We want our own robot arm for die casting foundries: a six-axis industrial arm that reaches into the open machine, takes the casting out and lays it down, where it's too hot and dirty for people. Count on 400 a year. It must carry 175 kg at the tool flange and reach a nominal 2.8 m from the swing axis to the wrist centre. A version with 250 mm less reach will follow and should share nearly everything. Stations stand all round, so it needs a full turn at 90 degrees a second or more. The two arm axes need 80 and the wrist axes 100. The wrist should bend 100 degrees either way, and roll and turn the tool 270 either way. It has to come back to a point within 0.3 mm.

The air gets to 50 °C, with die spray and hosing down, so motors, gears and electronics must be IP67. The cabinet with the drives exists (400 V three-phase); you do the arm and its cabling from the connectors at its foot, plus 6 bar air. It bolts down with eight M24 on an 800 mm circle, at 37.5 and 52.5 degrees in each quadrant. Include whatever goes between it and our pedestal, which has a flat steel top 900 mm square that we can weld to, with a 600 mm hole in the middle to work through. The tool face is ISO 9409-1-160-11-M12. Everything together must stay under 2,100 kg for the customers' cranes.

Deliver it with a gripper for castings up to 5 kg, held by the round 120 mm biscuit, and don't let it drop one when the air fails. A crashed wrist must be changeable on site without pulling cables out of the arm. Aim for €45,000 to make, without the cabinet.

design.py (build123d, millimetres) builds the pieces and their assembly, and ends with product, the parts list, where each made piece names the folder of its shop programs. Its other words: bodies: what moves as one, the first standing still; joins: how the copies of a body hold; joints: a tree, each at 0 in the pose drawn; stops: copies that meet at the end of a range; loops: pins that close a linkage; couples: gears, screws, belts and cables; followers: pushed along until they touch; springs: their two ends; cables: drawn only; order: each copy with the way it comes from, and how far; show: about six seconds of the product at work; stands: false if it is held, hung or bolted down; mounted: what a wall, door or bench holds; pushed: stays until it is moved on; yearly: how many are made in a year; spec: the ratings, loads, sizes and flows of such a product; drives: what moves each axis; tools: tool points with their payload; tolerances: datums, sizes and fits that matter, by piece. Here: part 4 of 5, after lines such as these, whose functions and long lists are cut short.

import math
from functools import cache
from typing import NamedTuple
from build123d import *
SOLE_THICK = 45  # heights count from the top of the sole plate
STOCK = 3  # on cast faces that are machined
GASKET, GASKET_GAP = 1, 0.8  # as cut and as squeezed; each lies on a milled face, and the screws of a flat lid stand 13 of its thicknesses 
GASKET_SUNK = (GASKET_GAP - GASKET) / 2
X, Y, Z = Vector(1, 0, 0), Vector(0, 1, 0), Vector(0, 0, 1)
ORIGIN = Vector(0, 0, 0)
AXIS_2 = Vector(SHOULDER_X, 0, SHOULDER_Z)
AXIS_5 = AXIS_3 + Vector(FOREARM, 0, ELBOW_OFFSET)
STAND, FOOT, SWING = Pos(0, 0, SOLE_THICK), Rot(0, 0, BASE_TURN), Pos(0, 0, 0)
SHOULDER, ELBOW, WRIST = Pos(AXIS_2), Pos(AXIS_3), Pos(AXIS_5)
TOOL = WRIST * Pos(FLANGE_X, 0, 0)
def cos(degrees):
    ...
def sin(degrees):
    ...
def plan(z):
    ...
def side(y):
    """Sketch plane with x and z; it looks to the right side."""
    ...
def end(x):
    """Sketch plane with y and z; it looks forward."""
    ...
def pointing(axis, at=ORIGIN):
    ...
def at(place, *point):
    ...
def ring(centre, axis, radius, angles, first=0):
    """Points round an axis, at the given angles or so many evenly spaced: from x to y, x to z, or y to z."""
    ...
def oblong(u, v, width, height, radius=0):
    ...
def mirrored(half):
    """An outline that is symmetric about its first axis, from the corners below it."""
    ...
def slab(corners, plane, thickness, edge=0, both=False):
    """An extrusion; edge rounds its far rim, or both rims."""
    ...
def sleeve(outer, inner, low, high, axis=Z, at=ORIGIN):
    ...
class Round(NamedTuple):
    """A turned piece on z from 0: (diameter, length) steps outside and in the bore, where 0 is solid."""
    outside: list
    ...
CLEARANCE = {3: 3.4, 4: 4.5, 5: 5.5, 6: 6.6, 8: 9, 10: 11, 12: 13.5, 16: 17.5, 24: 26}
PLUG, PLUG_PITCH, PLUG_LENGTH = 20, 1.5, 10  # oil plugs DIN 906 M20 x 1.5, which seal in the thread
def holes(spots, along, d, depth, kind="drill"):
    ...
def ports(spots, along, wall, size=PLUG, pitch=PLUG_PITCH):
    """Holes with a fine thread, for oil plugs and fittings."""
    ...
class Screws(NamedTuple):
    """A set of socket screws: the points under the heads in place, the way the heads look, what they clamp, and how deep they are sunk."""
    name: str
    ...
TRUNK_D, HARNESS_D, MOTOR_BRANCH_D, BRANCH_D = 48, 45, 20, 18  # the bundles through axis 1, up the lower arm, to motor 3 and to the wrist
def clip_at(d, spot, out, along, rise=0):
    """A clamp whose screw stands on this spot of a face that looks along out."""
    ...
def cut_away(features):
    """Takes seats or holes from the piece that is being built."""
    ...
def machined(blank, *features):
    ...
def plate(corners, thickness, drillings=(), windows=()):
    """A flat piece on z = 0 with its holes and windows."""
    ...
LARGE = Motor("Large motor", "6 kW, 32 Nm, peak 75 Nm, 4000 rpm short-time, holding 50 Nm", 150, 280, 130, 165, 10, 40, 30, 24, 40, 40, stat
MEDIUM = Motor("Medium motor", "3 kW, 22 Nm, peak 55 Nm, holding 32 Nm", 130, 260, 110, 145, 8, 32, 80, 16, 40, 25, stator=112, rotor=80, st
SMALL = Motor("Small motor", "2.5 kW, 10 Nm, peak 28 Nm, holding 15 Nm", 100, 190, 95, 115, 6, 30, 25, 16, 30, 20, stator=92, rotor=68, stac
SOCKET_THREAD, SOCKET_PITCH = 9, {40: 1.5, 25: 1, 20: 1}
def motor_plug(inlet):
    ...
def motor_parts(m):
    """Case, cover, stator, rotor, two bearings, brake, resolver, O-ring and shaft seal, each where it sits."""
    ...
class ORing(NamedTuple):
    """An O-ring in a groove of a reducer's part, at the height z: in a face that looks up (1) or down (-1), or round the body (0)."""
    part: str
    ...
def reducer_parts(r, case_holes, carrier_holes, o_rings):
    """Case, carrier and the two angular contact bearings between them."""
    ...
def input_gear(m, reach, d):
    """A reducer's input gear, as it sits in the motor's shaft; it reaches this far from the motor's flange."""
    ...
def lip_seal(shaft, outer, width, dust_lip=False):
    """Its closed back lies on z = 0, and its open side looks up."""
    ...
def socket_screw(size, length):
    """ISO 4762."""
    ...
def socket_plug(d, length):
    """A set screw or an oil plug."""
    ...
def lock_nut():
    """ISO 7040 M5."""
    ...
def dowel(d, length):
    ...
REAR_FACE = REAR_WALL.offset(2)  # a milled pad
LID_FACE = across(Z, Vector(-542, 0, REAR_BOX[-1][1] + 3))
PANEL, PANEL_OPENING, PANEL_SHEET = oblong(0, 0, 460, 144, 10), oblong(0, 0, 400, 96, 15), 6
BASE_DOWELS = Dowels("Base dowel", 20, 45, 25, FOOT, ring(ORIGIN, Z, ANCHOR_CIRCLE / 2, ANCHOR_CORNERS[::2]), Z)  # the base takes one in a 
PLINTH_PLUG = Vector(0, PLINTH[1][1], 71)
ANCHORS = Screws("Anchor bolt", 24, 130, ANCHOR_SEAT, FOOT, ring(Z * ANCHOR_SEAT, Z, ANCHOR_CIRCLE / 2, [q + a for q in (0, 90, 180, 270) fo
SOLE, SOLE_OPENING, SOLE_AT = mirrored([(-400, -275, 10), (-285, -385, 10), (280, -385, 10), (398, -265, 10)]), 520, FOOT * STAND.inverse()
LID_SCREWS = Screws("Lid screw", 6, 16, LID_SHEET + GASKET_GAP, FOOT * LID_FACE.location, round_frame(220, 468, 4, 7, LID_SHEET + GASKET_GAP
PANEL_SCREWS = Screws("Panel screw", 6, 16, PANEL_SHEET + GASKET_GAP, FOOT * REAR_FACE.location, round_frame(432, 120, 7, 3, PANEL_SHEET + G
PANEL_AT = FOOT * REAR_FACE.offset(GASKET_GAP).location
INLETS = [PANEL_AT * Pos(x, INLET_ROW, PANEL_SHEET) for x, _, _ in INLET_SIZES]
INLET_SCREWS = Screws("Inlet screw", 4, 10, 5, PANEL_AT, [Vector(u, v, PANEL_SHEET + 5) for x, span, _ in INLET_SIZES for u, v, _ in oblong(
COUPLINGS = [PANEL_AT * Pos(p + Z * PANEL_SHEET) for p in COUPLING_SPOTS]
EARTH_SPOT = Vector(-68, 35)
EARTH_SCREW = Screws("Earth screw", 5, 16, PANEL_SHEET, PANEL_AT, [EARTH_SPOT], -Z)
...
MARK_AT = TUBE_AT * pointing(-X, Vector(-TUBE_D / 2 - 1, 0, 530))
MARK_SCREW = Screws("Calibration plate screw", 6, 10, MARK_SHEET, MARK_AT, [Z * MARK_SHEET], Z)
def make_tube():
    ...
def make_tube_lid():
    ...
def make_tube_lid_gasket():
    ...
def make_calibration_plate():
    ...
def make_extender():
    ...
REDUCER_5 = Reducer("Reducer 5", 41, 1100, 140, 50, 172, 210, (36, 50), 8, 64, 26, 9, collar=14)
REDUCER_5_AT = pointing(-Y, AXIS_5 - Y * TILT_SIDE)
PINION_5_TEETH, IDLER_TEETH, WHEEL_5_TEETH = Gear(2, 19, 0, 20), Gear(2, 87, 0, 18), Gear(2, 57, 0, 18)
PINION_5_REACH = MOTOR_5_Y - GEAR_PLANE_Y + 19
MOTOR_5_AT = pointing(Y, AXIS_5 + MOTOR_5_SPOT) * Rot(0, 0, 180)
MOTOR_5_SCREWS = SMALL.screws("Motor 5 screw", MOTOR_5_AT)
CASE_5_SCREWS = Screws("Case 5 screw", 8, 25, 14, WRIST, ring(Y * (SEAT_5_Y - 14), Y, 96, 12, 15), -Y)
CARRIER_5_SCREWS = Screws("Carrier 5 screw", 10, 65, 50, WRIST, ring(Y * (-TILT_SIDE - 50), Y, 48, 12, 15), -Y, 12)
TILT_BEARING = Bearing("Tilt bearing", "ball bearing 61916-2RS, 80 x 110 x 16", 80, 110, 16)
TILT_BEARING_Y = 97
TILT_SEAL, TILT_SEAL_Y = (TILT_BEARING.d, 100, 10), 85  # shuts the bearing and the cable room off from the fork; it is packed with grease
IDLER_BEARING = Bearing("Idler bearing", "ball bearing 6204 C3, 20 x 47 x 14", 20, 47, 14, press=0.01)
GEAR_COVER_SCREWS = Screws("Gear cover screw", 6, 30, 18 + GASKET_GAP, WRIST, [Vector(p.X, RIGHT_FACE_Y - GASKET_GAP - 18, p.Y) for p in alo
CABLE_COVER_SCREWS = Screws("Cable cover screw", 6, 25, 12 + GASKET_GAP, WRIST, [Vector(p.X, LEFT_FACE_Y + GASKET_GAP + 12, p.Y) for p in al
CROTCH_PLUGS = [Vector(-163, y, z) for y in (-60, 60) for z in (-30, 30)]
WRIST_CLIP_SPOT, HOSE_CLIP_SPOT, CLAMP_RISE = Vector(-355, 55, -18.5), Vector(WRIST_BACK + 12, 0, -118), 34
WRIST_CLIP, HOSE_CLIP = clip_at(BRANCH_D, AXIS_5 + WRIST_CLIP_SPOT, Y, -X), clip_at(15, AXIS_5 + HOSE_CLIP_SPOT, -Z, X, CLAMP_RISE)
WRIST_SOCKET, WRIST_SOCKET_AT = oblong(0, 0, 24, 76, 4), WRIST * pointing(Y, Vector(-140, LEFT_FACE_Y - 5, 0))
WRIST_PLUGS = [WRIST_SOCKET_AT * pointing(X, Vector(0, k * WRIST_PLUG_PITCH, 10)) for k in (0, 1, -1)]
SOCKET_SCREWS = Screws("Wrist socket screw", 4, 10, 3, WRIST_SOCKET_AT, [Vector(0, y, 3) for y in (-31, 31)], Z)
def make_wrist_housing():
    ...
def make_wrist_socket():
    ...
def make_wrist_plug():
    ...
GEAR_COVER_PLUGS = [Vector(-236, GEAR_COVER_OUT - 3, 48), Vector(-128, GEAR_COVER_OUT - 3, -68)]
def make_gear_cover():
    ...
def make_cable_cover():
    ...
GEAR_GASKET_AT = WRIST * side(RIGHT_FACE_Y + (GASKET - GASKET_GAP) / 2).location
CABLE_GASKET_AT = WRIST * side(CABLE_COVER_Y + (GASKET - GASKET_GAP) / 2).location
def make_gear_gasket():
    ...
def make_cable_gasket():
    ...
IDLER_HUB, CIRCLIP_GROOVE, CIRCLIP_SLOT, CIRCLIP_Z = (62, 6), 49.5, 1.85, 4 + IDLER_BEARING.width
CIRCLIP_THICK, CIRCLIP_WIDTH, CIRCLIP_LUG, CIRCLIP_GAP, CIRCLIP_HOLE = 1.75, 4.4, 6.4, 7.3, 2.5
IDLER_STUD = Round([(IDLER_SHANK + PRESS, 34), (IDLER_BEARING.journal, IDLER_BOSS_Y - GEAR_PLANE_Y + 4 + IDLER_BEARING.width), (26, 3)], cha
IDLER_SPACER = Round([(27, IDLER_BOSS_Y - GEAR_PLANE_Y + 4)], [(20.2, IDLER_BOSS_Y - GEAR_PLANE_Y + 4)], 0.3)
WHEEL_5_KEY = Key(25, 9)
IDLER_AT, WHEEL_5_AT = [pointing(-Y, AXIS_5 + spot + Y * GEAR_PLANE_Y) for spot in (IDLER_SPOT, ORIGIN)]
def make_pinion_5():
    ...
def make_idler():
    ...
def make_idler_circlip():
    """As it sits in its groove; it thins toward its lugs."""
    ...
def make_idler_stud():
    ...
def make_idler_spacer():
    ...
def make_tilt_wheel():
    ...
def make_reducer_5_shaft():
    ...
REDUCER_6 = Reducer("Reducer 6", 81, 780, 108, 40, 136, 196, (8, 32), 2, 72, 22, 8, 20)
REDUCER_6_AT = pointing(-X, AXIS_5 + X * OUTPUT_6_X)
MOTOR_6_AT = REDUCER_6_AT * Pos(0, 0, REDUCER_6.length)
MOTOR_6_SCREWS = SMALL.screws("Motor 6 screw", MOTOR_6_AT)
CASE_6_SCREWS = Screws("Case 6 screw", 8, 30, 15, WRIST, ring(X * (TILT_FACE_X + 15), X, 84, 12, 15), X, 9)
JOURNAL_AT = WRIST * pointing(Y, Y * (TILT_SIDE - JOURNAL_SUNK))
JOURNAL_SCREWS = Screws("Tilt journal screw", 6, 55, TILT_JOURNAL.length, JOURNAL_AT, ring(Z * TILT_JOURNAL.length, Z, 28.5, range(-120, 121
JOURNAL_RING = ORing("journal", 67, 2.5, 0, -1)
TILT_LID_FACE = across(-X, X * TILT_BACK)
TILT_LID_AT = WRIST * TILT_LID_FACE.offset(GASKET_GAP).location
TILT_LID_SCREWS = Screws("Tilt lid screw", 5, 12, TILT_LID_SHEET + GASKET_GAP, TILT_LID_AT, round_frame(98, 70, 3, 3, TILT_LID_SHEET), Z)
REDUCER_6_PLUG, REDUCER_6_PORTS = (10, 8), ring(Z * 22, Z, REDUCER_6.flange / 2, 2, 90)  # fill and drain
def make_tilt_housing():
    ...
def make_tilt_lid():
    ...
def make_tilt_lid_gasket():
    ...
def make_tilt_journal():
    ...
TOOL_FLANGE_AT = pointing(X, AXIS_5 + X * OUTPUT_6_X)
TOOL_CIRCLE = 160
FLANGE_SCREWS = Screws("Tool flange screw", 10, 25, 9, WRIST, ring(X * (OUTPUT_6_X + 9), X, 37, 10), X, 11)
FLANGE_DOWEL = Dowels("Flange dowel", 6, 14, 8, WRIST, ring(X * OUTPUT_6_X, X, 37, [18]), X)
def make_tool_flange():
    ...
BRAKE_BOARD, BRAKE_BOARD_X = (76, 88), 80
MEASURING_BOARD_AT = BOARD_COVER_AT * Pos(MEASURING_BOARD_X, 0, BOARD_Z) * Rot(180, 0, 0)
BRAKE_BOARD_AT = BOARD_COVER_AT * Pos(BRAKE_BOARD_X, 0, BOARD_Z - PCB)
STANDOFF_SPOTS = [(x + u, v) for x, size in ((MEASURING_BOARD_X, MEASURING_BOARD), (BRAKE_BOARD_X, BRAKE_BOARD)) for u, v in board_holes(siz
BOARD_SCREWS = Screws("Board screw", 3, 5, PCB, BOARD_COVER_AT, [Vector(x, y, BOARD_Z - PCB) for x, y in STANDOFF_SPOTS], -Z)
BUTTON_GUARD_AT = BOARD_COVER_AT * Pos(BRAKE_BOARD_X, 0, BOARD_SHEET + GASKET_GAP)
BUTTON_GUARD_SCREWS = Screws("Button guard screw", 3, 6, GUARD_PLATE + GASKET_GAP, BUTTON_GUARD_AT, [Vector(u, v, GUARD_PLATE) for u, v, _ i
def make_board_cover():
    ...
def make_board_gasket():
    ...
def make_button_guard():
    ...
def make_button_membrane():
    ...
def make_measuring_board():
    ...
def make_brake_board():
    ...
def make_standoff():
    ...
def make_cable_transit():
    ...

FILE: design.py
def make_battery():
    with BuildPart() as battery:
        add(plate(oblong(0, 0, 66, 102, 5), 3, BATTERY_SCREWS.clear()))
        add(slab(oblong(0, 0, 66, 72, 5), plan(0), 38, 4))
    return battery.part


# ---------------------------------------------------------------- Dress pack
CONDUIT_D, CLAMP_D, CLAMP_WIDTH = 80, 108, 44
CLAMP_SPACER = Round([(14, CLAMP_RISE)], [(CLEARANCE[6], CLAMP_RISE)], 0)
ARM_BRACKET = [(-100, -18, 4), (104, -18, 4), (104, 52, 6), (-52, 52, 6), (-52, 18), (-100, 18, 4)]
TOP_BRACKET = [(-26, 12, 5), (-26, -70, 5), (192, -70, 5), (192, -24, 5), (62, -24, 10), (26, 12, 5)]
CLAMPS = [FRAME_BRACKET_AT * Pos(0, 0, BRACKET_SHEET), ARM_BRACKET_AT * Pos(26, 34, BRACKET_SHEET + CLAMP_RISE) * Rot(0, 0, 90), TOP_BRACKET_AT * Pos(118, -47, BRACKET_SHEET) * Rot(0, 0, 90)]
CLAMP_SCREWS = [Screws(name, 6, 16 + rise, CLAMP_FOOT + rise, at, [Vector(0, y * CLAMP_SPAN / 2, CLAMP_FOOT) for y in (-1, 1)], Z)
                for at, (name, rise) in zip(CLAMPS, (("Frame clamp screw", 0), ("Arm clamp screw", CLAMP_RISE), ("Top clamp screw", 0)))]
BOX_SHEET, BOX_BEND, BOX_RISE, BOX_BRACKET_WIDTH = 3, 3, 31, 32
BOX_BRACKET_HALF, BOX_BRACKET_WING = 33, 66
BOX, BOX_HEIGHT, BOX_LID, BOX_FLOOR = (324, 204), 100, 24, 5
BOX_AT = ELBOW * Pos(58, 38, TOP_PAD_Z + BOX_RISE)
BOX_WASHER = 5.7, 9, 1  # bore, outside and thickness; they seal the screw holes in the box's floor
BOX_SCREWS = [Screws("Box screw", 5, 20, BOX_FLOOR + BOX_SHEET + BOX_WASHER[2], at, [Vector(x, 0, BOX_RISE + BOX_FLOOR + BOX_WASHER[2]) for x in (-52, 52)], Z) for at in BOX_BRACKETS]
BOX_LID_SCREWS = Screws("Box lid screw", 5, 30, BOX_LID - 6, BOX_AT, [Vector(u, v, BOX_HEIGHT + BOX_LID - 6) for u, v, _ in oblong(0, 0, BOX[0] - 22, BOX[1] - 22)], Z, 6)
BOX_GLANDS = [(Vector(-123, -102, 46), -Y), (Vector(-75, -102, 68), -Y), (Vector(162, 30, 50), X), (Vector(162, 66, 50), X), (Vector(60, 102, 50), Y)]
HOSE_BRACKET_WIDTH, HOSE_BRACKET_REACH, HOSE_BRACKET_DROP, HOSE_BRACKET_BACK, HOSE_BRACKET_BEND = 110, 270, 120, 18, 6
TOP_CLIP = clip_at(HARNESS_D, at(TOP_BRACKET_AT, 32, -48, BRACKET_SHEET), Z, Y)
HOSE_CLIP_DROPS = (30, 80)  # the leads of motor 3, and those of the wrist
BRACKET_CLIPS = [clip_at(d, at(HOSE_BRACKET_AT, 0, -HOSE_BRACKET_REACH, drop), Y, X) for d, drop in zip((MOTOR_BRANCH_D, BRANCH_D), HOSE_CLIP_DROPS)]
TOP_BRACKET_THREADS = CLAMP_SCREWS[2].tapped(TOP_BRACKET_AT) + TOP_CLIP.screw().tapped(TOP_BRACKET_AT)
HOSE_BRACKET_THREADS = [hole for clip in BRACKET_CLIPS for hole in clip.screw().tapped(HOSE_BRACKET_AT)]


def make_conduit_clamp():
    centre = Z * CLAMP_HEIGHT
    with BuildPart() as clamp:
        add(plate(oblong(0, 0, CLAMP_WIDTH, CLAMP_SPAN + 18, 6), CLAMP_FOOT, CLAMP_SCREWS[0].clear()))
        add(Round([(CLAMP_D - 6, 8), (CLAMP_D, CLAMP_WIDTH - 16), (CLAMP_D - 6, 8)], chamfer=1.5).body().moved(pointing(X, centre - X * CLAMP_WIDTH / 2)))
        add([slab(oblong(0, 0, 30, 64, 4), plan(5), 30), slab(oblong(0, 0, 18, 40, 4), plan(CLAMP_HEIGHT + 44), 18, 3)])
        add(sleeve(CONDUIT_D + 2, 0, -30, 30, X, centre), mode=Mode.SUBTRACT)
    return clamp.part


def make_clamp_spacer():
    return machined(CLAMP_SPACER.body())


def make_frame_bracket():
    return plate(FRAME_BRACKET, BRACKET_SHEET, FRAME_BRACKET_SCREWS.clear() + CLAMP_SCREWS[0].tapped(FRAME_BRACKET_AT))


def make_arm_bracket():
    return plate(ARM_BRACKET, BRACKET_SHEET, ARM_BRACKET_SCREWS.clear() + CLAMP_SCREWS[1].tapped(ARM_BRACKET_AT))


def make_top_bracket():
    return plate(TOP_BRACKET, BRACKET_SHEET, TOP_BRACKET_SCREWS.clear() + TOP_BRACKET_THREADS)


BOX_BRACKET_HOLES = BOX_BRACKET_SCREWS[0].clear() + BOX_SCREWS[0].clear()


def make_box_bracket():
    t, inner, outer = BOX_SHEET, BOX_BEND, BOX_BEND + BOX_SHEET
    half = [(BOX_BRACKET_HALF + t, 0, outer), (BOX_BRACKET_HALF + t, BOX_RISE - t, inner), (BOX_BRACKET_WING, BOX_RISE - t, 0), (BOX_BRACKET_WING, BOX_RISE, 0), (BOX_BRACKET_HALF, BOX_RISE, outer), (BOX_BRACKET_HALF, t, inner)]
    return machined(slab(half + [(-u, v, r) for u, v, r in reversed(half)], side(BOX_BRACKET_WIDTH / 2), BOX_BRACKET_WIDTH), BOX_BRACKET_HOLES)


def make_hose_bracket():
    t, y = BRACKET_SHEET, -HOSE_BRACKET_REACH
    section = [(HOSE_BRACKET_BACK, 0), (HOSE_BRACKET_BACK, t), (y + t, t, HOSE_BRACKET_BEND), (y + t, HOSE_BRACKET_DROP), (y, HOSE_BRACKET_DROP), (y, 0, HOSE_BRACKET_BEND + t)]
    return machined(slab(section, end(-HOSE_BRACKET_WIDTH / 2), HOSE_BRACKET_WIDTH), HOSE_BRACKET_SCREWS.clear() + HOSE_BRACKET_THREADS)


def make_valve_box():
    with BuildPart() as box:
        add(slab(oblong(0, 0, *BOX, 6), plan(0), BOX_HEIGHT))
        add(slab(oblong(0, 0, BOX[0] - 6, BOX[1] - 6, 3), plan(BOX_FLOOR), BOX_HEIGHT), mode=Mode.SUBTRACT)
        add([slab(oblong(p.X, p.Y, 18, 18, 4), plan(1), BOX_HEIGHT - 1) for p in BOX_LID_SCREWS.spots])
        add([Round([(30, 8), (24, 16)], chamfer=2).body().moved(pointing(out, at - out * 2)) for at, out in BOX_GLANDS])
        add([sleeve(15, 0, -5, 30, out, at) for at, out in BOX_GLANDS], mode=Mode.SUBTRACT)
        cut_away([hole for screws in BOX_SCREWS for hole in screws.clear(BOX_AT)] + BOX_LID_SCREWS.tapped())
    return box.part


def make_valve_box_lid():
    with BuildPart() as lid:
        add(slab(oblong(0, 0, *BOX, 6), plan(0), BOX_LID, 4))
        add(slab(oblong(0, 0, BOX[0] - 6, BOX[1] - 6, 3), plan(0), BOX_LID - 3), mode=Mode.SUBTRACT)
        add([slab(oblong(p.X, p.Y, 18, 18, 4), plan(0), BOX_LID - 2) for p in BOX_LID_SCREWS.spots])
        cut_away(BOX_LID_SCREWS.clear(BOX_AT * Pos(0, 0, BOX_HEIGHT)))
    return lid.part


def make_valve_island():
    with BuildPart() as valves:
        Box(136, 90, 22, align=(Align.CENTER, Align.CENTER, Align.MIN))
        with Locations((0, 0, 22)), GridLocations(22, 0, 6, 1):
            Box(19, 84, 36, align=(Align.CENTER, Align.CENTER, Align.MIN))
    return valves.part


# ---------------------------------------------------------------- Tool: a welded bracket with a three-jaw gripper
# The plate's top corners are cut back, so that it turns all round with the wrist fully bent
TOOL_PLATE, TOOL_PLATE_THICK = [(-100, -100, 99), (100, -100, 99), (100, 70, 30), (54, 120, 8), (20, 128, 8), (-20, 128, 8), (-54, 120, 8), (-100, 70, 30)], 12
TOOL_PLATE_AT = TOOL * pointing(X)
TOOL_SCREWS = Screws("Tool screw", 12, 30, TOOL_PLATE_THICK, TOOL_PLATE_AT, ring(Z * TOOL_PLATE_THICK, Z, TOOL_CIRCLE / 2, (0, 30, 150, 180, 210, 270, 330)), Z)
TOOL_DOWEL_HOLE = holes(ring(Z * TOOL_PLATE_THICK, Z, TOOL_CIRCLE / 2, [90]), -Z, 12, TOOL_PLATE_THICK + 2, "ream")
BOOM_SLOPE, BOOM_LENGTH, BOOM_DEPTH, BOOM_ROOT, BOOM_INSIDE, BOOM_SHEET = 45, 370, 80, 120, 92, 6
BOOM = TOOL * Pos(TOOL_PLATE_THICK, 0, BOOM_ROOT) * Rot(0, -BOOM_SLOPE, 0)
BOOM_HEEL = 196
BOOM_CHEEK = [(0, 0), (-BOOM_HEEL * sin(BOOM_SLOPE), -BOOM_HEEL * cos(BOOM_SLOPE)), (60, -BOOM_DEPTH, 150), (BOOM_LENGTH, -BOOM_DEPTH), (BOOM_LENGTH, 0)]
BOOM_CHEEKS = [BOOM * side(y).location for y in (-BOOM_INSIDE / 2, BOOM_INSIDE / 2 + BOOM_SHEET)]
BOOM_BACK, BOOM_WINDOWS, BOOM_WINDOW_D = mirrored([(10, -66, 3), (BOOM_LENGTH + 10, -66, 12)]), (185, 305), 70
GRIPPER_PLATE, GRIPPER_PLATE_THICK, GRIPPER_X = oblong(-22, 0, 224, 140, 15), 15, 288
GRIPPER_PLATE_AT = BOOM * pointing(-Z, Vector(GRIPPER_X, 0, -BOOM_DEPTH))
BOOM_SCREWS = Screws("Boom screw", 6, 100, BOOM_SHEET + BOOM_DEPTH, BOOM, [Vector(x, y, BOOM_SHEET) for x in (236, 342) for y in (-58, 58)], Z)
BOOM_BACK_HOLES = holes([(x, 0) for x in BOOM_WINDOWS], Z, BOOM_WINDOW_D, BOOM_SHEET) + BOOM_SCREWS.clear()
GRIPPER_AT = GRIPPER_PLATE_AT * Pos(0, 0, GRIPPER_PLATE_THICK)
GRIPPER_D, GRIPPER_HEIGHT, JAW, JAW_RADIUS, JAW_STROKE = 130, 56, (34, 24, 22), 42, 8
GRIPPER_SCREWS = Screws("Gripper screw", 8, 50, 41, GRIPPER_AT, ring(Z * 41, Z, 48, 3, 60), Z, GRIPPER_HEIGHT - 41)
JAWS = [GRIPPER_AT * Rot(0, 0, a) * Pos(JAW_RADIUS, 0, GRIPPER_HEIGHT - 18) for a in (0, 120, 240)]
FINGER_TEETH = [(24 - 2 * (k % 2), 70 - 3 * k) for k in range(15)]  # they bite into the casting's biscuit
FINGER, FINGER_WIDTH = [(-17, 0), (50, 0), (50, 70), *FINGER_TEETH, (24, 18, 6), (-17, 18)], 25
FINGERS = [at * Pos(0, 0, JAW[2]) for at in JAWS]
FINGER_SCREWS = [Screws("Finger screw", 6, 20, 11, at, [Vector(x, 0, 11) for x in (-8, 8)], Z, 7) for at in FINGERS]


def make_tool_plate():
    return plate(TOOL_PLATE, TOOL_PLATE_THICK, TOOL_SCREWS.clear() + TOOL_DOWEL_HOLE)


def make_boom_cheek():
    return plate(BOOM_CHEEK, BOOM_SHEET)


def make_boom_back():
    return plate(BOOM_BACK, BOOM_SHEET, BOOM_BACK_HOLES)


GRIPPER_PLATE_HOLES = GRIPPER_SCREWS.tapped(GRIPPER_PLATE_AT) + BOOM_SCREWS.tapped(GRIPPER_PLATE_AT)


def make_gripper_plate():
    return plate(GRIPPER_PLATE, GRIPPER_PLATE_THICK, GRIPPER_PLATE_HOLES)


def jaw_body(travel=0, play=0.0):
    """A base jaw, or the T-slot that it runs in."""
    half = [(JAW[1] / 2 + 3 + play, 0), (JAW[1] / 2 + 3 + play, 8 + play), (JAW[1] / 2 + play, 8 + play), (JAW[1] / 2 + play, JAW[2])]
    return slab(half + [(-u, v) for u, v in reversed(half)], end(-JAW[0] / 2 - travel), JAW[0] + travel)


def make_gripper():
    with BuildPart() as gripper:
        add(Round([(GRIPPER_D, GRIPPER_HEIGHT)], chamfer=2).body())
        add([jaw_body(JAW_STROKE, 0.04).moved(GRIPPER_AT.inverse() * at) for at in JAWS], mode=Mode.SUBTRACT)
        cut_away(GRIPPER_SCREWS.clear())
    return gripper.part


def make_jaw():
    return machined(jaw_body(), FINGER_SCREWS[0].tapped(JAWS[0]))


def make_finger():
    return machined(slab(FINGER, side(FINGER_WIDTH / 2), FINGER_WIDTH), FINGER_SCREWS[0].clear())


# ---------------------------------------------------------------- Where the turning parts stand
PINION_1_TURN = PINION_1_TEETH.phase(CENTRE_GEAR, 0, MOTOR_1_ANGLE)
COUNTER_TURN = COUNTER_TEETH.phase(WHEEL_4_TEETH, 0, COUNTER_ANGLE)
PINION_4_TURN = PINION_4_TEETH.phase(COUNTER_WHEEL_TEETH, COUNTER_TURN, MOTOR_4_ANGLE)
IDLER_TURN = IDLER_TEETH.phase(WHEEL_5_TEETH, 0, 180)
PINION_5_TURN = PINION_5_TEETH.phase(IDLER_TEETH, IDLER_TURN, 180)
MOTORS = {LARGE: [MOTOR_1_AT, MOTOR_2_AT, MOTOR_3_AT], MEDIUM: [MOTOR_4_AT], SMALL: [MOTOR_5_AT, MOTOR_6_AT]}
ROTORS = {LARGE: [MOTOR_1_AT * Rot(0, 0, PINION_1_TURN), MOTOR_2_AT, MOTOR_3_AT], MEDIUM: [MOTOR_4_AT * Rot(0, 0, PINION_4_TURN + 90)], SMALL: [MOTOR_5_AT * Rot(0, 0, 180 - PINION_5_TURN), MOTOR_6_AT]}
COUNTER = COUNTER_AT * Rot(0, 0, COUNTER_TURN)
REDUCERS = {  # its place, and the screws that go through or into its case and its carrier
    REDUCER_1: (CASE_1_AT, CASE_1_SCREWS.clear(CASE_1_AT), CARRIER_1_SCREWS.tapped(CASE_1_AT) + CARRIER_1_DRAIN),
    REDUCER_2: (REDUCER_2_AT, CASE_2_SCREWS.clear(REDUCER_2_AT) + MOTOR_PLATE_SCREWS.tapped(REDUCER_2_AT), CARRIER_2_SCREWS.clear(REDUCER_2_AT)),
    REDUCER_3: (REDUCER_3_AT, CASE_3_SCREWS.clear(REDUCER_3_AT), CARRIER_3_SCREWS.tapped(REDUCER_3_AT)),
    REDUCER_5: (REDUCER_5_AT, CASE_5_SCREWS.clear(REDUCER_5_AT), CARRIER_5_SCREWS.clear(REDUCER_5_AT)),
    REDUCER_6: (REDUCER_6_AT, CASE_6_SCREWS.clear(REDUCER_6_AT) + MOTOR_6_SCREWS.tapped(REDUCER_6_AT)
                + [hole for p in REDUCER_6_PORTS for hole in ports([p], -Vector(p.X, p.Y).normalized(), 40, REDUCER_6_PLUG[0], 1)], FLANGE_SCREWS.tapped(REDUCER_6_AT) + FLANGE_DOWEL.seats(REDUCER_6_AT)),
}
O_RINGS = {  # they keep the oil in, and that of reducer 6, which its motor closes, keeps spray out of the tilt housing
    REDUCER_1: [ORing("case", 405, 3, 108), ORing("carrier", 200, 3, 0, -1)],
    REDUCER_2: [ORing("case", 260, 2, REDUCER_2.length, 1), ORing("carrier", 237, 3, 0, -1), ORing("carrier", 104, 3, 0, -1, "inner")],
    REDUCER_3: [ORing("case", 275, 3, 98)],
    REDUCER_5: [ORing("case", 169, 2, 28), ORing("carrier", 116, 2, 0, -1)],
    REDUCER_6: [ORing("case", 133, 2, 44)],
}
BEARINGS = {
    SHOULDER_BEARING: [pointing(-Y, AXIS_2 + Y * SHOULDER_BEARING_Y)],
    ROD_BEARING: [pointing(Y, CRANK_PIN - Y * ROD_BEARING.width / 2)],
    TRUNNION_BEARING: EARS,
    FRONT_BEARING: [TUBE_AT * Pos(0, 0, FRONT_BEARING_X)],
    REAR_BEARING: [TUBE_AT * Pos(0, 0, CASE_FLOOR_X)],
    SHAFT_BEARING: [COUNTER_AT, COUNTER_AT * pointing(-Z, Z * COUNTERSHAFT.length)],
    IDLER_BEARING: [IDLER_AT * Pos(0, 0, 4)],
    TILT_BEARING: [pointing(Y, AXIS_5 + Y * TILT_BEARING_Y)],
}
# The copies of a small part are numbered through these groups.
SMALL_PARTS = {
    "Oil plug": {"frame": [pointing(Vector(p.X, p.Y).normalized(), p) for p in FRAME_PLUGS] + [MOTOR_PLATE_AT * Pos(p) for p in MOTOR_PLATE_PLUGS],
                 "arm housing": [ELBOW * pointing(-along, p) for p, along in HOUSING_PLUGS], "forearm": [WRIST * pointing(-Y, p) for p in GEAR_COVER_PLUGS]},
    "Small oil plug": {"tilt housing": [REDUCER_6_AT * pointing(Vector(p.X, p.Y).normalized(), p) for p in REDUCER_6_PORTS]},
    "Thread plug": {"frame": [*(pointing(-Y, p) for p in STOP_RING_SPOTS + WALL_PLUGS), *(pointing(Vector(p.X, p.Y).normalized(), p) for p in RIB_PLUGS)],
                    "lower arm": [SHOULDER * pointing(-Y, Vector(x, ARM_PAD_Y, z)) for x, z in ARM_PLUGS[2:]], "forearm": [WRIST * pointing(X, p) for p in CROTCH_PLUGS],
                    "arm housing": [ELBOW * pointing(-Y, p + Y * STOCK) for p in STOP_RING_3], "base": [FOOT * pointing(-Y, PLINTH_PLUG)], "balancer": [BALANCER * pointing(X, p) for p in NOSE_PLUGS]},
    "Lift plug": {"frame": [pointing(-Y, p) for p in LIFT_PLUGS]},
    "Grease nipple": {"frame": [place * Pos(NIPPLE_SPOT) for place in EARS]},
}
CLIPS = {"Trunk clamp": {"base": [BASE_CLIP], "frame": [SLEEVE_CLIP]},
         "Harness clamp": {"frame": [DECK_CLIP], "lower arm": [DISH_CLIP], "arm housing": [TOP_CLIP]},
         "Motor branch clamp": {"arm housing": BRACKET_CLIPS[:1]},
         "Branch clamp": {"arm housing": BRACKET_CLIPS[1:], "forearm": [WRIST_CLIP]}}
CLIP_SCREWS = [clip.screw() for groups in CLIPS.values() for clips in groups.values() for clip in clips]
BONDS = [FRAME_BOND_AT, ARM_BOND_AT]


def everywhere(groups):
    return [item for items in groups.values() for item in items]


def clipped(name):
    return [STAND * clip.place * clip.body() for clip in everywhere(CLIPS[name])]


def pinned(*sets):
    return [STAND * s.place * pointing(s.out, p - s.out * s.sunk) * dowel(s.d, s.length) for s in sets for p in s.spots]


def screwed(*sets):
    return [STAND * s.place * pointing(s.out, p) * socket_screw(s.size, s.length) for s in sets for p in s.spots]


def motor(m, part):
    return copies(motor_parts(m)[part], (ROTORS if part == "rotor" else MOTORS)[m])


@cache
def reducer_unit(r):
    return reducer_parts(r, *REDUCERS[r][1:], O_RINGS[r])


def reducer(r, part):
    return STAND * REDUCERS[r][0] * reducer_unit(r)[part]


def bearing(b, outer):
    return copies(b.rings()[outer], BEARINGS[b])


def copies(piece, places):
    return [STAND * at * piece for at in places]

if __name__ == "__main__":
    assembly = Compound(children=[
        STAND * SOLE_AT * make_sole_plate(),  # Sole plate-1
        STAND * FOOT * make_base(),  # Base-1
        STAND * FOOT * LID_FACE.offset(GASKET_SUNK).location * make_lid_gasket(),  # Lid gasket-1
        STAND * FOOT * LID_FACE.offset(GASKET_GAP).location * make_lid(),  # Lid-1
        STAND * FOOT * REAR_FACE.offset(GASKET_SUNK).location * make_panel_gasket(),  # Panel gasket-1
        STAND * PANEL_AT * make_connector_panel(),  # Connector panel-1
        STAND * INLETS[0] * make_power_inlet(),  # Power inlet-1
        *copies(make_inlet(), INLETS[1:]),  # Inlet
        *copies(make_coupling(), COUPLINGS),  # Coupling
        *copies(make_coupling_nut(), [place * pointing(-Z, Z * -PANEL_SHEET) for place in COUPLINGS]),  # Coupling nut
        STAND * DRAIN_AT * make_hose_tail(),  # Hose tail-1
        STAND * Pos(0, 0, CABLE_SLEEVE_Z) * make_cable_sleeve(),  # Cable sleeve-1
        STAND * TRAY_AT * make_loop_tray(),  # Loop tray-1
        *copies(make_guard_post(), POSTS),  # Guard post
        STAND * FOOT * Pos(0, 0, GUARD_Z) * make_guard_ring(),  # Guard ring-1
        STAND * STOP_AT * make_stop_fork(),  # Stop fork-1
        STAND * STOP_AT * pointing(X, Vector(-STOP_PIN_THICK / 2, 0, STOP_PIVOT_Z)) * make_stop_pin(),  # Stop pin-1
        *copies(make_stop_dowel(), [STOP_AT * pointing(X, p - X * STOP_FORK[0] / 2) for p in STOP_DOWELS]),  # Stop dowel
        STAND * STOP_AXLE_AT * make_stop_axle(),  # Stop axle-1
        *copies(lock_nut(), [PANEL_AT * Pos(EARTH_SPOT + Z * PANEL_SHEET), *(s.place * pointing(-Z, p - Z * s.grip) for s in BOX_SCREWS for p in s.spots)]),  # Lock nut
        STAND * TRANSIT_AT * make_cable_transit(),  # Cable transit-1
        STAND * BOARD_COVER_AT * Pos(BRAKE_BOARD_X, 0, BOARD_SHEET + GASKET_SUNK) * make_button_membrane(),  # Button membrane-1
        *copies(make_thrust_washer(), [at * Pos(0, 0, TRUNNION_FACE - EAR_GAP) for at in EARS]),  # Thrust washer
        STAND * SPRING_PLACES[1] * make_middle_spring(),  # Middle spring-1
        STAND * WHEEL_4_AT * Pos(0, 0, WHEEL_4.length) * make_preload_shim(),  # Preload shim-1
        STAND * SWING * make_frame(),  # Frame-1
        STAND * pointing(-Z, Z * SLEEVE_SEAL_Z) * lip_seal(*SLEEVE_SEAL, dust_lip=True),  # Sleeve seal-1
        STAND * Pos(0, 0, CENTRE_GEAR_Z) * make_centre_gear(),  # Centre gear-1
        STAND * ROTORS[LARGE][0] * Pos(0, 0, -PINION_1_REACH) * make_pinion_1(),  # Pinion 1-1
        STAND * MOTOR_PLATE_AT * make_motor_plate(),  # Motor plate-1
        STAND * MOTOR_2_AT * input_gear(LARGE, 90, REDUCER_2.centre - 0.2),  # Reducer 2 input gear-1
        STAND * SHOULDER_SHAFT_AT * make_shoulder_shaft(),  # Shoulder shaft-1
        STAND * SHOULDER * pointing(Y, SHOULDER_SCREW.spots[0]) * make_shoulder_washer(),  # Shoulder washer-1
        STAND * SHOULDER * pointing(-Y, Y * (WALL_BOSS_Y + CAP_DEPTH)) * make_shoulder_cap(),  # Shoulder cap-1
        *copies(make_damper(), DAMPERS_2 + DAMPERS_3),  # Damper
        STAND * BOARD_FACE.offset(GASKET_SUNK).location * make_board_gasket(),  # Board gasket-1
        STAND * BOARD_COVER_AT * make_board_cover(),  # Board cover-1
        STAND * BUTTON_GUARD_AT * make_button_guard(),  # Button guard-1
        *copies(make_standoff(), [BOARD_COVER_AT * pointing(-Z, Vector(x, y, BOARD_SHEET)) for x, y in STANDOFF_SPOTS]),  # Standoff
        STAND * MEASURING_BOARD_AT * make_measuring_board(),  # Measuring board-1
        STAND * BRAKE_BOARD_AT * make_brake_board(),  # Brake board-1
        STAND * BATTERY_AT * make_battery(),  # Battery-1
        STAND * SHOULDER * make_lower_arm(),  # Lower arm-1
        STAND * BUFFER_AT * make_buffer(),  # Buffer-1
        STAND * FOOT_BUSH_AT * make_foot_bush(),  # Foot bush-1
        STAND * ROD_PIN_AT * make_rod_pin(),  # Rod pin-1
        STAND * pointing(Y, CRANK_PIN + Y * ROD_BEARING.width / 2) * make_rod_spacer(),  # Rod spacer-1
        STAND * BALANCER * make_balancer_barrel(),  # Balancer barrel-1
        STAND * BALANCER * make_end_cover(),  # End cover-1
        STAND * GUIDE_FLANGE_AT * make_guide_flange(),  # Guide flange-1
        STAND * GUIDE_TUBE_AT * make_guide_tube(),  # Guide tube-1
        STAND * ROD_AT * make_guide_bush(),  # Guide bush-1
        STAND * CLAMP_RING_AT * Pos(0, 0, -GUIDE_RING.length - WIPER[2]) * make_guide_ring(),  # Guide ring-1
        STAND * CLAMP_RING_AT * Pos(0, 0, -WIPER[2]) * lip_seal(*WIPER),  # Wiper-1
        STAND * CLAMP_RING_AT * make_clamp_ring(),  # Clamp ring-1
        STAND * ROD_AT * make_piston_rod(),  # Piston rod-1
        STAND * ROD_AT * make_piston(),  # Piston-1
        STAND * SPRING_PLACES[0] * make_outer_spring(),  # Outer spring-1
        STAND * SPRING_PLACES[2] * make_inner_spring(),  # Inner spring-1
        STAND * EYE_AT * make_rod_eye(),  # Rod eye-1
        *copies(make_trunnion(), TRUNNIONS),  # Trunnion
        *copies(make_ear(), EARS),  # Ear
        STAND * ELBOW * make_arm_housing(),  # Arm housing-1
        STAND * MOTOR_3_AT * input_gear(LARGE, 170, REDUCER_3.centre - 0.2),  # Reducer 3 input gear-1
        STAND * ELBOW * make_rear_cover(),  # Rear cover-1
        STAND * ROTORS[MEDIUM][0] * Pos(0, 0, -PINION_4_REACH) * make_pinion_4(),  # Pinion 4-1
        STAND * COUNTER * make_countershaft(),  # Countershaft-1
        STAND * COUNTER * Pos(0, 0, COUNTER_KEY.z) * COUNTER_KEY._replace(z=0).body(),  # Countershaft key-1
        STAND * COUNTER * Pos(0, 0, COUNTER_TEETH.low - COUNTER_WHEEL.length) * make_counter_wheel(),  # Counter wheel-1
        STAND * WHEEL_4_AT * make_tube_wheel(),  # Tube wheel-1
        STAND * WHEEL_4_AT * WHEEL_4_RING.body(),  # Tube wheel O-ring-1
        STAND * BUSHES[1] * make_eccentric_bush(),  # Eccentric bush-1
        STAND * BUSHES[0] * make_setting_bush(),  # Setting bush-1
        STAND * BUSHES[0] * BUSH_RING.body(),  # Setting bush O-ring-1
        STAND * BUSHES[0] * make_setting_bar(),  # Setting bar-1
        STAND * ELBOW * pointing(-X, BUSH_SPOT + X * SETTING_NUT_X) * make_setting_nut(),  # Setting nut-1
        STAND * ELBOW * pointing(-X, NEEDLES_SPOT) * make_pinion_bearing(),  # Pinion bearing-1
        STAND * ARM_TRANSIT_AT * make_arm_transit(),  # Arm transit-1
        STAND * TUBE_AT * pointing(-Z, Z * HOUSING_FRONT) * lip_seal(*TUBE_SEAL),  # Tube seal-1
        STAND * TUBE_AT * Pos(0, 0, NECK_SEAL_X - NECK_SEAL[2] - 1) * lip_seal(*NECK_SEAL),  # Neck seal-1
        STAND * TUBE_AT * make_tube(),  # Tube-1
        STAND * TUBE_LID_AT * make_tube_lid(),  # Tube lid-1
        STAND * TUBE_AT * TUBE_LID_FACE.floor.offset(GASKET_SUNK).location * make_tube_lid_gasket(),  # Tube lid gasket-1
        STAND * MARK_AT * make_calibration_plate(),  # Calibration plate-1
        STAND * EXTENDER_AT * make_extender(),  # Extender-1
        *copies(ARM_RING.body(), [EXTENDER_AT, EXTENDER_AT * Pos(0, 0, EXTENDER_LENGTH)]),  # Arm O-ring
        STAND * WRIST * make_wrist_housing(),  # Wrist housing-1
        STAND * GEAR_GASKET_AT * make_gear_gasket(),  # Gear gasket-1
        STAND * WRIST * make_gear_cover(),  # Gear cover-1
        STAND * CABLE_GASKET_AT * make_cable_gasket(),  # Cable gasket-1
        STAND * WRIST * make_cable_cover(),  # Cable cover-1
        STAND * ROTORS[SMALL][0] * Pos(0, 0, -PINION_5_REACH) * make_pinion_5(),  # Pinion 5-1
        STAND * IDLER_AT * Rot(0, 0, IDLER_TURN) * make_idler(),  # Idler-1
        STAND * IDLER_AT * Pos(0, 0, CIRCLIP_Z + CIRCLIP_SLOT - CIRCLIP_THICK) * make_idler_circlip(),  # Idler circlip-1
        STAND * IDLER_AT * Pos(0, 0, 4 + IDLER_BEARING.width + 3 - IDLER_STUD.length) * make_idler_stud(),  # Idler stud-1
        STAND * IDLER_AT * Pos(0, 0, 4 - IDLER_SPACER.length) * make_idler_spacer(),  # Idler spacer-1
        STAND * WHEEL_5_AT * make_tilt_wheel(),  # Tilt wheel-1
        STAND * WHEEL_5_AT * make_reducer_5_shaft(),  # Reducer 5 shaft-1
        STAND * WHEEL_5_AT * WHEEL_5_KEY.body(),  # Tilt wheel key-1
        STAND * WRIST * make_tilt_housing(),  # Tilt housing-1
        STAND * JOURNAL_AT * make_tilt_journal(),  # Tilt journal-1
        STAND * JOURNAL_AT * JOURNAL_RING.body(),  # Journal O-ring-1
        STAND * WRIST * pointing(Y, Y * TILT_SEAL_Y) * lip_seal(*TILT_SEAL, dust_lip=True),  # Tilt seal-1
        STAND * WRIST_SOCKET_AT * make_wrist_socket(),  # Wrist socket-1
        *copies(make_wrist_plug(), WRIST_PLUGS),  # Wrist plug
        STAND * WRIST * TILT_LID_FACE.offset(GASKET_SUNK).location * make_tilt_lid_gasket(),  # Tilt lid gasket-1
        STAND * TILT_LID_AT * make_tilt_lid(),  # Tilt lid-1
        STAND * MOTOR_6_AT * input_gear(SMALL, 55, REDUCER_6.centre - 0.2),  # Reducer 6 input gear-1
        STAND * TOOL_FLANGE_AT * make_tool_flange(),  # Tool flange-1
        STAND * FRAME_BRACKET_AT * make_frame_bracket(),  # Frame bracket-1
        STAND * ARM_BRACKET_AT * make_arm_bracket(),  # Arm bracket-1
        STAND * TOP_BRACKET_AT * make_top_bracket(),  # Top bracket-1
        *copies(make_conduit_clamp(), CLAMPS),  # Conduit clamp
        *copies(make_clamp_spacer(), [CLAMPS[1] * Pos(0, y * CLAMP_SPAN / 2, -CLAMP_RISE) for y in (-1, 1)] + [HOSE_CLIP.place * Pos(0, 0, -CLAMP_RISE)]),  # Clamp spacer
        *clipped("Trunk clamp"),  # Trunk clamp
        *clipped("Harness clamp"),  # Harness clamp
        *clipped("Motor branch clamp"),  # Motor branch clamp
        *clipped("Branch clamp"),  # Branch clamp
        STAND * HOSE_CLIP.place * HOSE_CLIP.body(),  # Hose clamp-1
        *copies(make_bond_lug(), BONDS),  # Bond lug
        *copies(make_box_bracket(), BOX_BRACKETS),  # Box bracket
        *copies(sleeve(BOX_WASHER[1], BOX_WASHER[0], 0, BOX_WASHER[2]), [s.place * Pos(p - Z * BOX_WASHER[2]) for s in BOX_SCREWS for p in s.spots]),  # Box washer
        STAND * BOX_AT * make_valve_box(),  # Valve box-1
        STAND * BOX_AT * Pos(0, 0, BOX_HEIGHT) * make_valve_box_lid(),  # Valve box lid-1
        STAND * BOX_AT * Pos(-15, 0, BOX_FLOOR) * make_valve_island(),  # Valve island-1
        STAND * HOSE_BRACKET_AT * make_hose_bracket(),  # Hose bracket-1
        STAND * TOOL_PLATE_AT * make_tool_plate(),  # Tool plate-1
        STAND * TOOL_PLATE_AT * Pos(0, TOOL_CIRCLE / 2, -14) * dowel(12, 24),  # Tool dowel-1
        *copies(make_boom_cheek(), BOOM_CHEEKS),  # Boom cheek
        STAND * BOOM * make_boom_back(),  # Boom back-1
        STAND * GRIPPER_PLATE_AT * make_gripper_plate(),  # Gripper plate-1
        STAND * GRIPPER_AT * make_gripper(),  # Gripper-1
        *copies(make_jaw(), JAWS),  # Jaw
        *copies(make_finger(), FINGERS),  # Finger
        *motor(LARGE, "case"),  # Large motor case
        *motor(LARGE, "cover"),  # Large motor cover
        *motor(LARGE, "stator"),  # Large motor stator
        *motor(LARGE, "rotor"),  # Large motor rotor
        *motor(LARGE, "front bearing"),  # Large motor front bearing
        *motor(LARGE, "rear bearing"),  # Large motor rear bearing
        *motor(LARGE, "brake"),  # Large motor brake
        *motor(LARGE, "resolver"),  # Large motor resolver
        *motor(LARGE, "O-ring"),  # Large motor O-ring
        *motor(LARGE, "shaft seal"),  # Large motor shaft seal
        *copies(LARGE.key().body(), ROTORS[LARGE]),  # Large motor key
        *motor(MEDIUM, "case"),  # Medium motor case
        *motor(MEDIUM, "cover"),  # Medium motor cover
        *motor(MEDIUM, "stator"),  # Medium motor stator
        *motor(MEDIUM, "rotor"),  # Medium motor rotor
        *motor(MEDIUM, "front bearing"),  # Medium motor front bearing
        *motor(MEDIUM, "rear bearing"),  # Medium motor rear bearing
        *motor(MEDIUM, "brake"),  # Medium motor brake
        *motor(MEDIUM, "resolver"),  # Medium motor resolver
        *motor(MEDIUM, "O-ring"),  # Medium motor O-ring
        *motor(MEDIUM, "shaft seal"),  # Medium motor shaft seal
        *copies(MEDIUM.key().body(), ROTORS[MEDIUM]),  # Medium motor key
        *motor(SMALL, "case"),  # Small motor case
        *motor(SMALL, "cover"),  # Small motor cover
        *motor(SMALL, "stator"),  # Small motor stator
        *motor(SMALL, "rotor"),  # Small motor rotor
        *motor(SMALL, "front bearing"),  # Small motor front bearing
        *motor(SMALL, "rear bearing"),  # Small motor rear bearing
        *motor(SMALL, "brake"),  # Small motor brake
        *motor(SMALL, "resolver"),  # Small motor resolver
        *motor(SMALL, "O-ring"),  # Small motor O-ring
        *motor(SMALL, "shaft seal"),  # Small motor shaft seal
        *copies(SMALL.key().body(), ROTORS[SMALL]),  # Small motor key
        *copies(motor_plug(LARGE.inlet), [place * LARGE.inlet_at for place in MOTORS[LARGE]]),  # Large plug
        *copies(motor_plug(MEDIUM.inlet), [place * MEDIUM.inlet_at for place in MOTORS[MEDIUM]]),  # Straight plug
        *copies(motor_plug(SMALL.inlet), [place * SMALL.inlet_at for place in MOTORS[SMALL]]),  # Angled plug
        reducer(REDUCER_1, "case"),  # Reducer 1 case-1
        reducer(REDUCER_1, "carrier"),  # Reducer 1 carrier-1
        reducer(REDUCER_1, "output bearing"),  # Reducer 1 output bearing-1
        reducer(REDUCER_1, "input bearing"),  # Reducer 1 input bearing-1
        reducer(REDUCER_1, "case O-ring"),  # Reducer 1 case O-ring-1
        reducer(REDUCER_1, "carrier O-ring"),  # Reducer 1 carrier O-ring-1
        reducer(REDUCER_2, "case"),  # Reducer 2 case-1
        reducer(REDUCER_2, "carrier"),  # Reducer 2 carrier-1
        reducer(REDUCER_2, "output bearing"),  # Reducer 2 output bearing-1
        reducer(REDUCER_2, "input bearing"),  # Reducer 2 input bearing-1
        reducer(REDUCER_2, "case O-ring"),  # Reducer 2 case O-ring-1
        reducer(REDUCER_2, "carrier O-ring"),  # Reducer 2 carrier O-ring-1
        reducer(REDUCER_2, "inner O-ring"),  # Reducer 2 inner O-ring-1
        reducer(REDUCER_3, "case"),  # Reducer 3 case-1
        reducer(REDUCER_3, "carrier"),  # Reducer 3 carrier-1
        reducer(REDUCER_3, "output bearing"),  # Reducer 3 output bearing-1
        reducer(REDUCER_3, "input bearing"),  # Reducer 3 input bearing-1
        reducer(REDUCER_3, "case O-ring"),  # Reducer 3 case O-ring-1
        reducer(REDUCER_5, "case"),  # Reducer 5 case-1
        reducer(REDUCER_5, "carrier"),  # Reducer 5 carrier-1
        reducer(REDUCER_5, "output bearing"),  # Reducer 5 output bearing-1
        reducer(REDUCER_5, "input bearing"),  # Reducer 5 input bearing-1
        reducer(REDUCER_5, "case O-ring"),  # Reducer 5 case O-ring-1
        reducer(REDUCER_5, "carrier O-ring"),  # Reducer 5 carrier O-ring-1
        reducer(REDUCER_6, "case"),  # Reducer 6 case-1
        reducer(REDUCER_6, "carrier"),  # Reducer 6 carrier-1
        reducer(REDUCER_6, "output bearing"),  # Reducer 6 output bearing-1
        reducer(REDUCER_6, "input bearing"),  # Reducer 6 input bearing-1
        reducer(REDUCER_6, "case O-ring"),  # Reducer 6 case O-ring-1
        *bearing(SHOULDER_BEARING, outer=False),  # Shoulder bearing inner ring
        *bearing(SHOULDER_BEARING, outer=True),  # Shoulder bearing outer ring
        *bearing(ROD_BEARING, outer=False),  # Rod bearing inner ring
        *bearing(ROD_BEARING, outer=True),  # Rod bearing outer ring
        *bearing(TRUNNION_BEARING, outer=False),  # Trunnion bearing inner ring
        *bearing(TRUNNION_BEARING, outer=True),  # Trunnion bearing outer ring

        *bearing(FRONT_BEARING, outer=False),  # Tube front bearing inner ring
        *bearing(FRONT_BEARING, outer=True),  # Tube front bearing outer ring
        *bearing(REAR_BEARING, outer=False),  # Tube rear bearing inner ring
        *bearing(REAR_BEARING, outer=True),  # Tube rear bearing outer ring
        *bearing(SHAFT_BEARING, outer=False),  # Countershaft bearing inner ring
        *bearing(SHAFT_BEARING, outer=True),  # Countershaft bearing outer ring
        *bearing(TILT_BEARING, outer=False),  # Tilt bearing inner ring
        *bearing(TILT_BEARING, outer=True),  # Tilt bearing outer ring
        *bearing(IDLER_BEARING, outer=False),  # Idler bearing inner ring
        *bearing(IDLER_BEARING, outer=True),  # Idler bearing outer ring
        *copies(socket_plug(PLUG, PLUG_LENGTH), everywhere(SMALL_PARTS["Oil plug"])),  # Oil plug
        *copies(socket_plug(*REDUCER_6_PLUG), everywhere(SMALL_PARTS["Small oil plug"])),  # Small oil plug
        *copies(socket_plug(12, 12), everywhere(SMALL_PARTS["Thread plug"])),  # Thread plug
        *copies(socket_plug(20, 16), everywhere(SMALL_PARTS["Lift plug"])),  # Lift plug
        *copies(make_grease_nipple_nipple(), everywhere(SMALL_PARTS["Grease nipple"])),  # Grease nipple
        *pinned(BASE_DOWELS),  # Base dowel
        *pinned(FORK_DOWELS),  # Fork dowel
        *pinned(COVER_DOWELS),  # Cover dowel
        *pinned(*ARM_DOWELS),  # Arm dowel
        *pinned(FLANGE_DOWEL),  # Flange dowel
        *screwed(ANCHORS),  # Anchor bolt
        *screwed(LID_SCREWS),  # Lid screw
        *screwed(PANEL_SCREWS),  # Panel screw
        *screwed(INLET_SCREWS),  # Inlet screw
        *screwed(EARTH_SCREW),  # Earth screw
        *screwed(CARRIER_1_SCREWS),  # Carrier 1 screw
        *screwed(TRAY_SCREWS),  # Tray screw, thread lock
        *screwed(CASE_1_SCREWS),  # Case 1 screw
        *screwed(*GUARD_SCREWS),  # Guard screw
        *screwed(STOP_SCREWS),  # Stop fork screw
        *screwed(KEEPER_SCREW),  # Keeper screw
        *screwed(BOARD_COVER_SCREWS),  # Board cover screw
        *screwed(CASE_2_SCREWS),  # Case 2 screw
        *screwed(CARRIER_2_SCREWS),  # Carrier 2 screw
        *screwed(MOTOR_PLATE_SCREWS),  # Motor plate screw
        *screwed(EAR_SCREWS),  # Ear screw
        *screwed(BATTERY_SCREWS),  # Battery screw
        *screwed(*DAMPER_2_SCREWS),  # Damper 2 screw
        *screwed(FRAME_BRACKET_SCREWS),  # Frame bracket screw
        *screwed(SHOULDER_SCREW),  # Shoulder screw
        *screwed(ARM_BRACKET_SCREWS),  # Arm bracket screw
        *screwed(CARRIER_3_SCREWS),  # Carrier 3 screw
        *screwed(*DAMPER_3_SCREWS),  # Damper 3 screw
        *screwed(BUFFER_SCREW),  # Buffer screw
        *screwed(PIN_SCREW),  # Rod pin screw
        *screwed(END_COVER_SCREWS),  # End cover screw
        *screwed(GUIDE_SCREWS),  # Guide flange screw
        *screwed(CLAMP_RING_SCREWS),  # Clamp ring screw
        *screwed(CASE_3_SCREWS),  # Case 3 screw
        *screwed(REAR_COVER_SCREWS),  # Rear cover screw
        *screwed(*BOX_BRACKET_SCREWS),  # Box bracket screw
        *screwed(TOP_BRACKET_SCREWS),  # Top bracket screw
        *screwed(HOSE_BRACKET_SCREWS),  # Hose bracket screw
        *screwed(WHEEL_4_SCREWS),  # Tube wheel screw
        *screwed(TUBE_SCREWS),  # Tube flange screw
        *screwed(EXTENDER_SCREWS),  # Extender screw
        *screwed(TUBE_LID_SCREWS),  # Tube lid screw
        *screwed(MARK_SCREW),  # Calibration plate screw
        *screwed(CASE_5_SCREWS),  # Case 5 screw
        *screwed(CARRIER_5_SCREWS),  # Carrier 5 screw
        *screwed(GEAR_COVER_SCREWS),  # Gear cover screw
        *screwed(CABLE_COVER_SCREWS),  # Cable cover screw
        *screwed(CASE_6_SCREWS),  # Case 6 screw
        *screwed(JOURNAL_SCREWS),  # Tilt journal screw
        *screwed(SOCKET_SCREWS),  # Wrist socket screw
        *screwed(FLANGE_SCREWS),  # Tool flange screw
        *screwed(BOARD_SCREWS),  # Board screw
        *screwed(BUTTON_GUARD_SCREWS),  # Button guard screw
        *screwed(*BOX_SCREWS),  # Box screw
        *screwed(BOX_LID_SCREWS),  # Box lid screw
        *screwed(TOOL_SCREWS),  # Tool screw
        *screwed(BOOM_SCREWS),  # Boom screw
        *screwed(GRIPPER_SCREWS),  # Gripper screw
        *screwed(*FINGER_SCREWS),  # Finger screw
        *screwed(MOTOR_1_SCREWS),  # Motor 1 screw
        *screwed(MOTOR_2_SCREWS),  # Motor 2 screw
        *screwed(MOTOR_3_SCREWS),  # Motor 3 screw
        *screwed(MOTOR_4_SCREWS),  # Motor 4 screw
        *screwed(MOTOR_5_SCREWS),  # Motor 5 screw
        *screwed(MOTOR_6_SCREWS),  # Motor 6 screw
        *screwed(CLAMP_SCREWS[0]),  # Frame clamp screw
        *screwed(CLAMP_SCREWS[1]),  # Arm clamp screw
        *screwed(CLAMP_SCREWS[2]),  # Top clamp screw
        *screwed(TILT_LID_SCREWS),  # Tilt lid screw
        *screwed(*CLIP_SCREWS),  # Cable clamp screw
        *screwed(HOSE_CLIP.screw()),  # Hose clamp screw
        *screwed(*map(bond_screw, BONDS)),  # Bond screw
    ])


# ---------------------------------------------------------------- The product
ORANGE, GREY, BLACK, ZINC = "#e0701c paint", "#a9aaa2 paint", "blackened steel", "zinc steel"
IRON, ALUMINIUM, S235, C45, ALLOY, GEAR_STEEL = "ductile iron", "aluminium A356", "mild steel S235", "steel C45", "alloy steel 42CrMo4", "case-hardening steel 16MnCr5"
MADE = [
    (IRON, ORANGE, "Base, Frame, Lower arm, Arm housing, Tube, Extender, Wrist housing, Tilt housing, Balancer barrel, End cover, Ear"),
    (IRON, "grey paint", "Rod eye"),
    (ALUMINIUM, ORANGE, "Rear cover, Gear cover, Cable cover"),
    (S235, ORANGE, "Board cover, Button guard, Tube lid, Tilt lid, Clamp ring"),
    (S235, GREY, "Guard ring, Lid, Hose bracket"),
    (IRON, GREY, "Stop fork"),
    (ALLOY, "ground steel", "Stop dowel"),
    (ALLOY, ZINC, "Stop axle"),
    (S235, "#34322f paint", "Sole plate"),
    (S235, "#8c8478 paint", "Tool plate, Boom cheek, Boom back, Gripper plate"),
    (S235, ZINC, "Connector panel, Frame bracket, Arm bracket, Top bracket, Box bracket, Guard post, Clamp spacer"),
    ("structural steel S355", ZINC, "Stop pin"),
    ("steel DC01", "steel", "Preload shim"),
    (C45, ORANGE, "Motor plate, Guide flange"),
    (C45, "steel", "Shoulder washer, Rod spacer, Piston, Idler spacer, Eccentric bush"),
    (C45, ZINC, "Setting bush, Setting bar"),
    (C45, "chrome", "Piston rod, Guide tube, Cable sleeve, Tilt journal"),
    (ALLOY, "steel", "Shoulder shaft, Rod pin, Trunnion, Idler stud"),
    (ALLOY, BLACK, "Tool flange"),
    (C45, ZINC, "Finger"),
    (GEAR_STEEL, "ground steel", "Pinion 1, Pinion 4, Pinion 5, Countershaft, Counter wheel, Tube wheel, Idler, Tilt wheel"),
    ("aluminium 6061-T6", "aluminium", "Shoulder cap"),
    ("stainless steel 304", "dark grey paint", "Calibration plate"),
    ("phosphor bronze", "bronze", "Guide bush"),
    ("acetal (POM)", "black plastic", "Guide ring, Thrust washer"),
    ("spring steel", "black paint", "Outer spring, Middle spring, Inner spring"),
    ("rubber NBR", "black rubber", "Lid gasket, Panel gasket, Board gasket, Button membrane, Gear gasket, Cable gasket, Tube lid gasket, Tilt lid gasket"),
    ("FR4", "green plastic", "Measuring board, Brake board"),
    (S235, ZINC, "Loop tray"),
]
pieces = {name: {"folder": name.lower().replace(" ", "_"), "material": material, "finish": finish} for material, finish, names in MADE for name in names.split(", ")}


def bought(name, sold_as, material, finish, grams=None, tapped=()):
    pieces[name] = {"bought": sold_as, "material": material, "finish": finish, **({"grams": round(grams)} if grams else {})}
    if any(hole.tap for hole in tapped):
        pieces[name]["threads"] = [thread(False, h.tap, h.pitch, h.at, h.at + h.along * h.tap_depth) for h in tapped if h.tap]


def thread(male, d, pitch, start, stop):
    return {"male": male, "d": d, "pitch": pitch, "from": xyz(start), "to": xyz(stop)}


def xyz(point):
    return [round(v, 4) for v in Vector(point)]


def standing(point):
    return xyz(Vector(point) + Z * SOLE_THICK)


def each(name, count, first=1):
    return [f"{name}-{k}" for k in range(first, first + count)]


def one(names):
    return [name if name.rpartition("-")[2].isdigit() else f"{name}-1" for name in names.split(", ")]


def heads(*sets):
    """The copies of whole sets of screws."""
    counts = {}
    for s in sets:
        counts[s.name] = counts.get(s.name, 0) + len(s.spots)
    return [name for kind, count in counts.items() for name in each(kind, count)]


MOTOR_PARTS = {  # grams in the large, the medium and the small motor
    "case": ((4900, 3300, 1300), "aluminium", ORANGE), "cover": ((900, 600, 300), "aluminium", ORANGE),
    "stator": ((9500, 5500, 2100), "electrical steel and copper", "copper"), "rotor": ((9900, 6700, 3100), "steel and magnets", "steel"),
    "front bearing": ((375, 225, 112), "bearing steel", "ground steel"), "rear bearing": ((375, 225, 112), "bearing steel", "ground steel"),
    "brake": ((2700, 1500, 750), "steel", BLACK), "resolver": ((250, 150, 75), "steel and copper", "brass"),
}
REDUCER_PARTS = {"case": 0.39, "carrier": 0.55, "output bearing": 0, "input bearing": 0}
AXIS_MOTORS = {1: (LARGE, 1), 2: (LARGE, 2), 3: (LARGE, 3), 4: (MEDIUM, 1), 5: (SMALL, 1), 6: (SMALL, 2)}
for k, m in enumerate(MOTORS):
    for part, (grams, material, finish) in MOTOR_PARTS.items():
        bought(f"{m.name} {part}", f"AC servo motor {m.rating}, with resolver, thermistor and 24 V spring brake", material, finish, grams[k])
    bought(f"{m.name} O-ring", f"O-ring {m.pilot - 3.2:g} x 2, FKM", "rubber FKM", "black rubber")
    bought(f"{m.name} shaft seal", "rotary shaft seal {} x {} x {}, type A, FKM".format(*m.seal), "rubber FKM", "black rubber")
    pieces[f"{m.name} cover"]["threads"] = [thread(True, m.inlet, SOCKET_PITCH[m.inlet], at(m.inlet_at), at(m.inlet_at, 0, 0, SOCKET_THREAD))]
SOLD_AS = {r: f"cycloidal reducer {r.flange:g}, {r.ratio:g} : 1, {r.rating} Nm" for r in REDUCERS}
for r, (_, case_holes, carrier_holes) in REDUCERS.items():
    for part, share in REDUCER_PARTS.items():
        finish = "ground steel" if "bearing" in part else ORANGE
        bought(f"{r.name} {part}", SOLD_AS[r], "hardened steel", finish, share * r.kilograms * 1000, {"case": case_holes, "carrier": carrier_holes}.get(part, ()))
    for seal in O_RINGS[r]:
        bought(f"{r.name} {seal.name}", f"O-ring {seal.bore:g} x {seal.cord:g}, FKM", "rubber FKM", "black rubber")
for name, r in (("Centre gear", REDUCER_1), ("Reducer 2 input gear", REDUCER_2), ("Reducer 3 input gear", REDUCER_3), ("Reducer 5 shaft", REDUCER_5), ("Reducer 6 input gear", REDUCER_6)):
    bought(name, SOLD_AS[r], "hardened steel", "ground steel")
for b in BEARINGS:
    for part in ("inner", "outer"):
        bought(f"{b.name} {part} ring", b.sold_as, "bearing steel 100Cr6", "ground steel")
for name, size, kind in (("Sleeve seal", SLEEVE_SEAL, "AS"), ("Tube seal", TUBE_SEAL, "A"), ("Neck seal", NECK_SEAL, "A"), ("Tilt seal", TILT_SEAL, "AS")):
    bought(name, "rotary shaft seal {} x {} x {}, type {}, FKM".format(*size, kind), "rubber FKM", "black rubber")
for name, seal in (("Tube wheel", WHEEL_4_RING), ("Setting bush", BUSH_RING), ("Arm", ARM_RING), ("Journal", JOURNAL_RING)):
    bought(f"{name} O-ring", f"O-ring {seal.bore:g} x {seal.cord:g}, FKM", "rubber FKM", "black rubber")
bought("Wiper", "rod wiper {} x {} x {}, NBR".format(*WIPER), "rubber NBR", "black rubber")
bought("Pinion bearing", "needle bearing NK16/16, {} x {} x {}".format(*NEEDLES), "bearing steel 100Cr6", "ground steel")
bought("Idler circlip", f"bore circlip DIN 472 {IDLER_BEARING.outer} x {CIRCLIP_THICK}, groove {CIRCLIP_GROOVE} x {CIRCLIP_SLOT}", "spring steel", BLACK)
bought("Power inlet", "heavy duty connector 24 B, 18 contacts of 40 A for 1.5 to 6 mm2 and earth, keyed, in bulkhead housing", "aluminium", "grey paint", 340)
bought("Inlet", "heavy duty connector 16 B, 24 contacts of 16 A, keyed, in bulkhead housing", "aluminium", "grey paint", 250)
for name, m, contacts, grams in (("Large plug", LARGE, ", 600 V, 50 A crimp contacts for 6 mm2", 220), ("Straight plug", MEDIUM, "", 90), ("Angled plug", SMALL, "", 90)):
    bought(name, f"keyed motor connector M{m.inlet} with coupling nut and seal for three leads, IP67{contacts}", "zinc", "nickel", grams)
    pieces[name]["threads"] = [thread(False, m.inlet, SOCKET_PITCH[m.inlet], ORIGIN, Z * (SOCKET_THREAD + 0.5))]
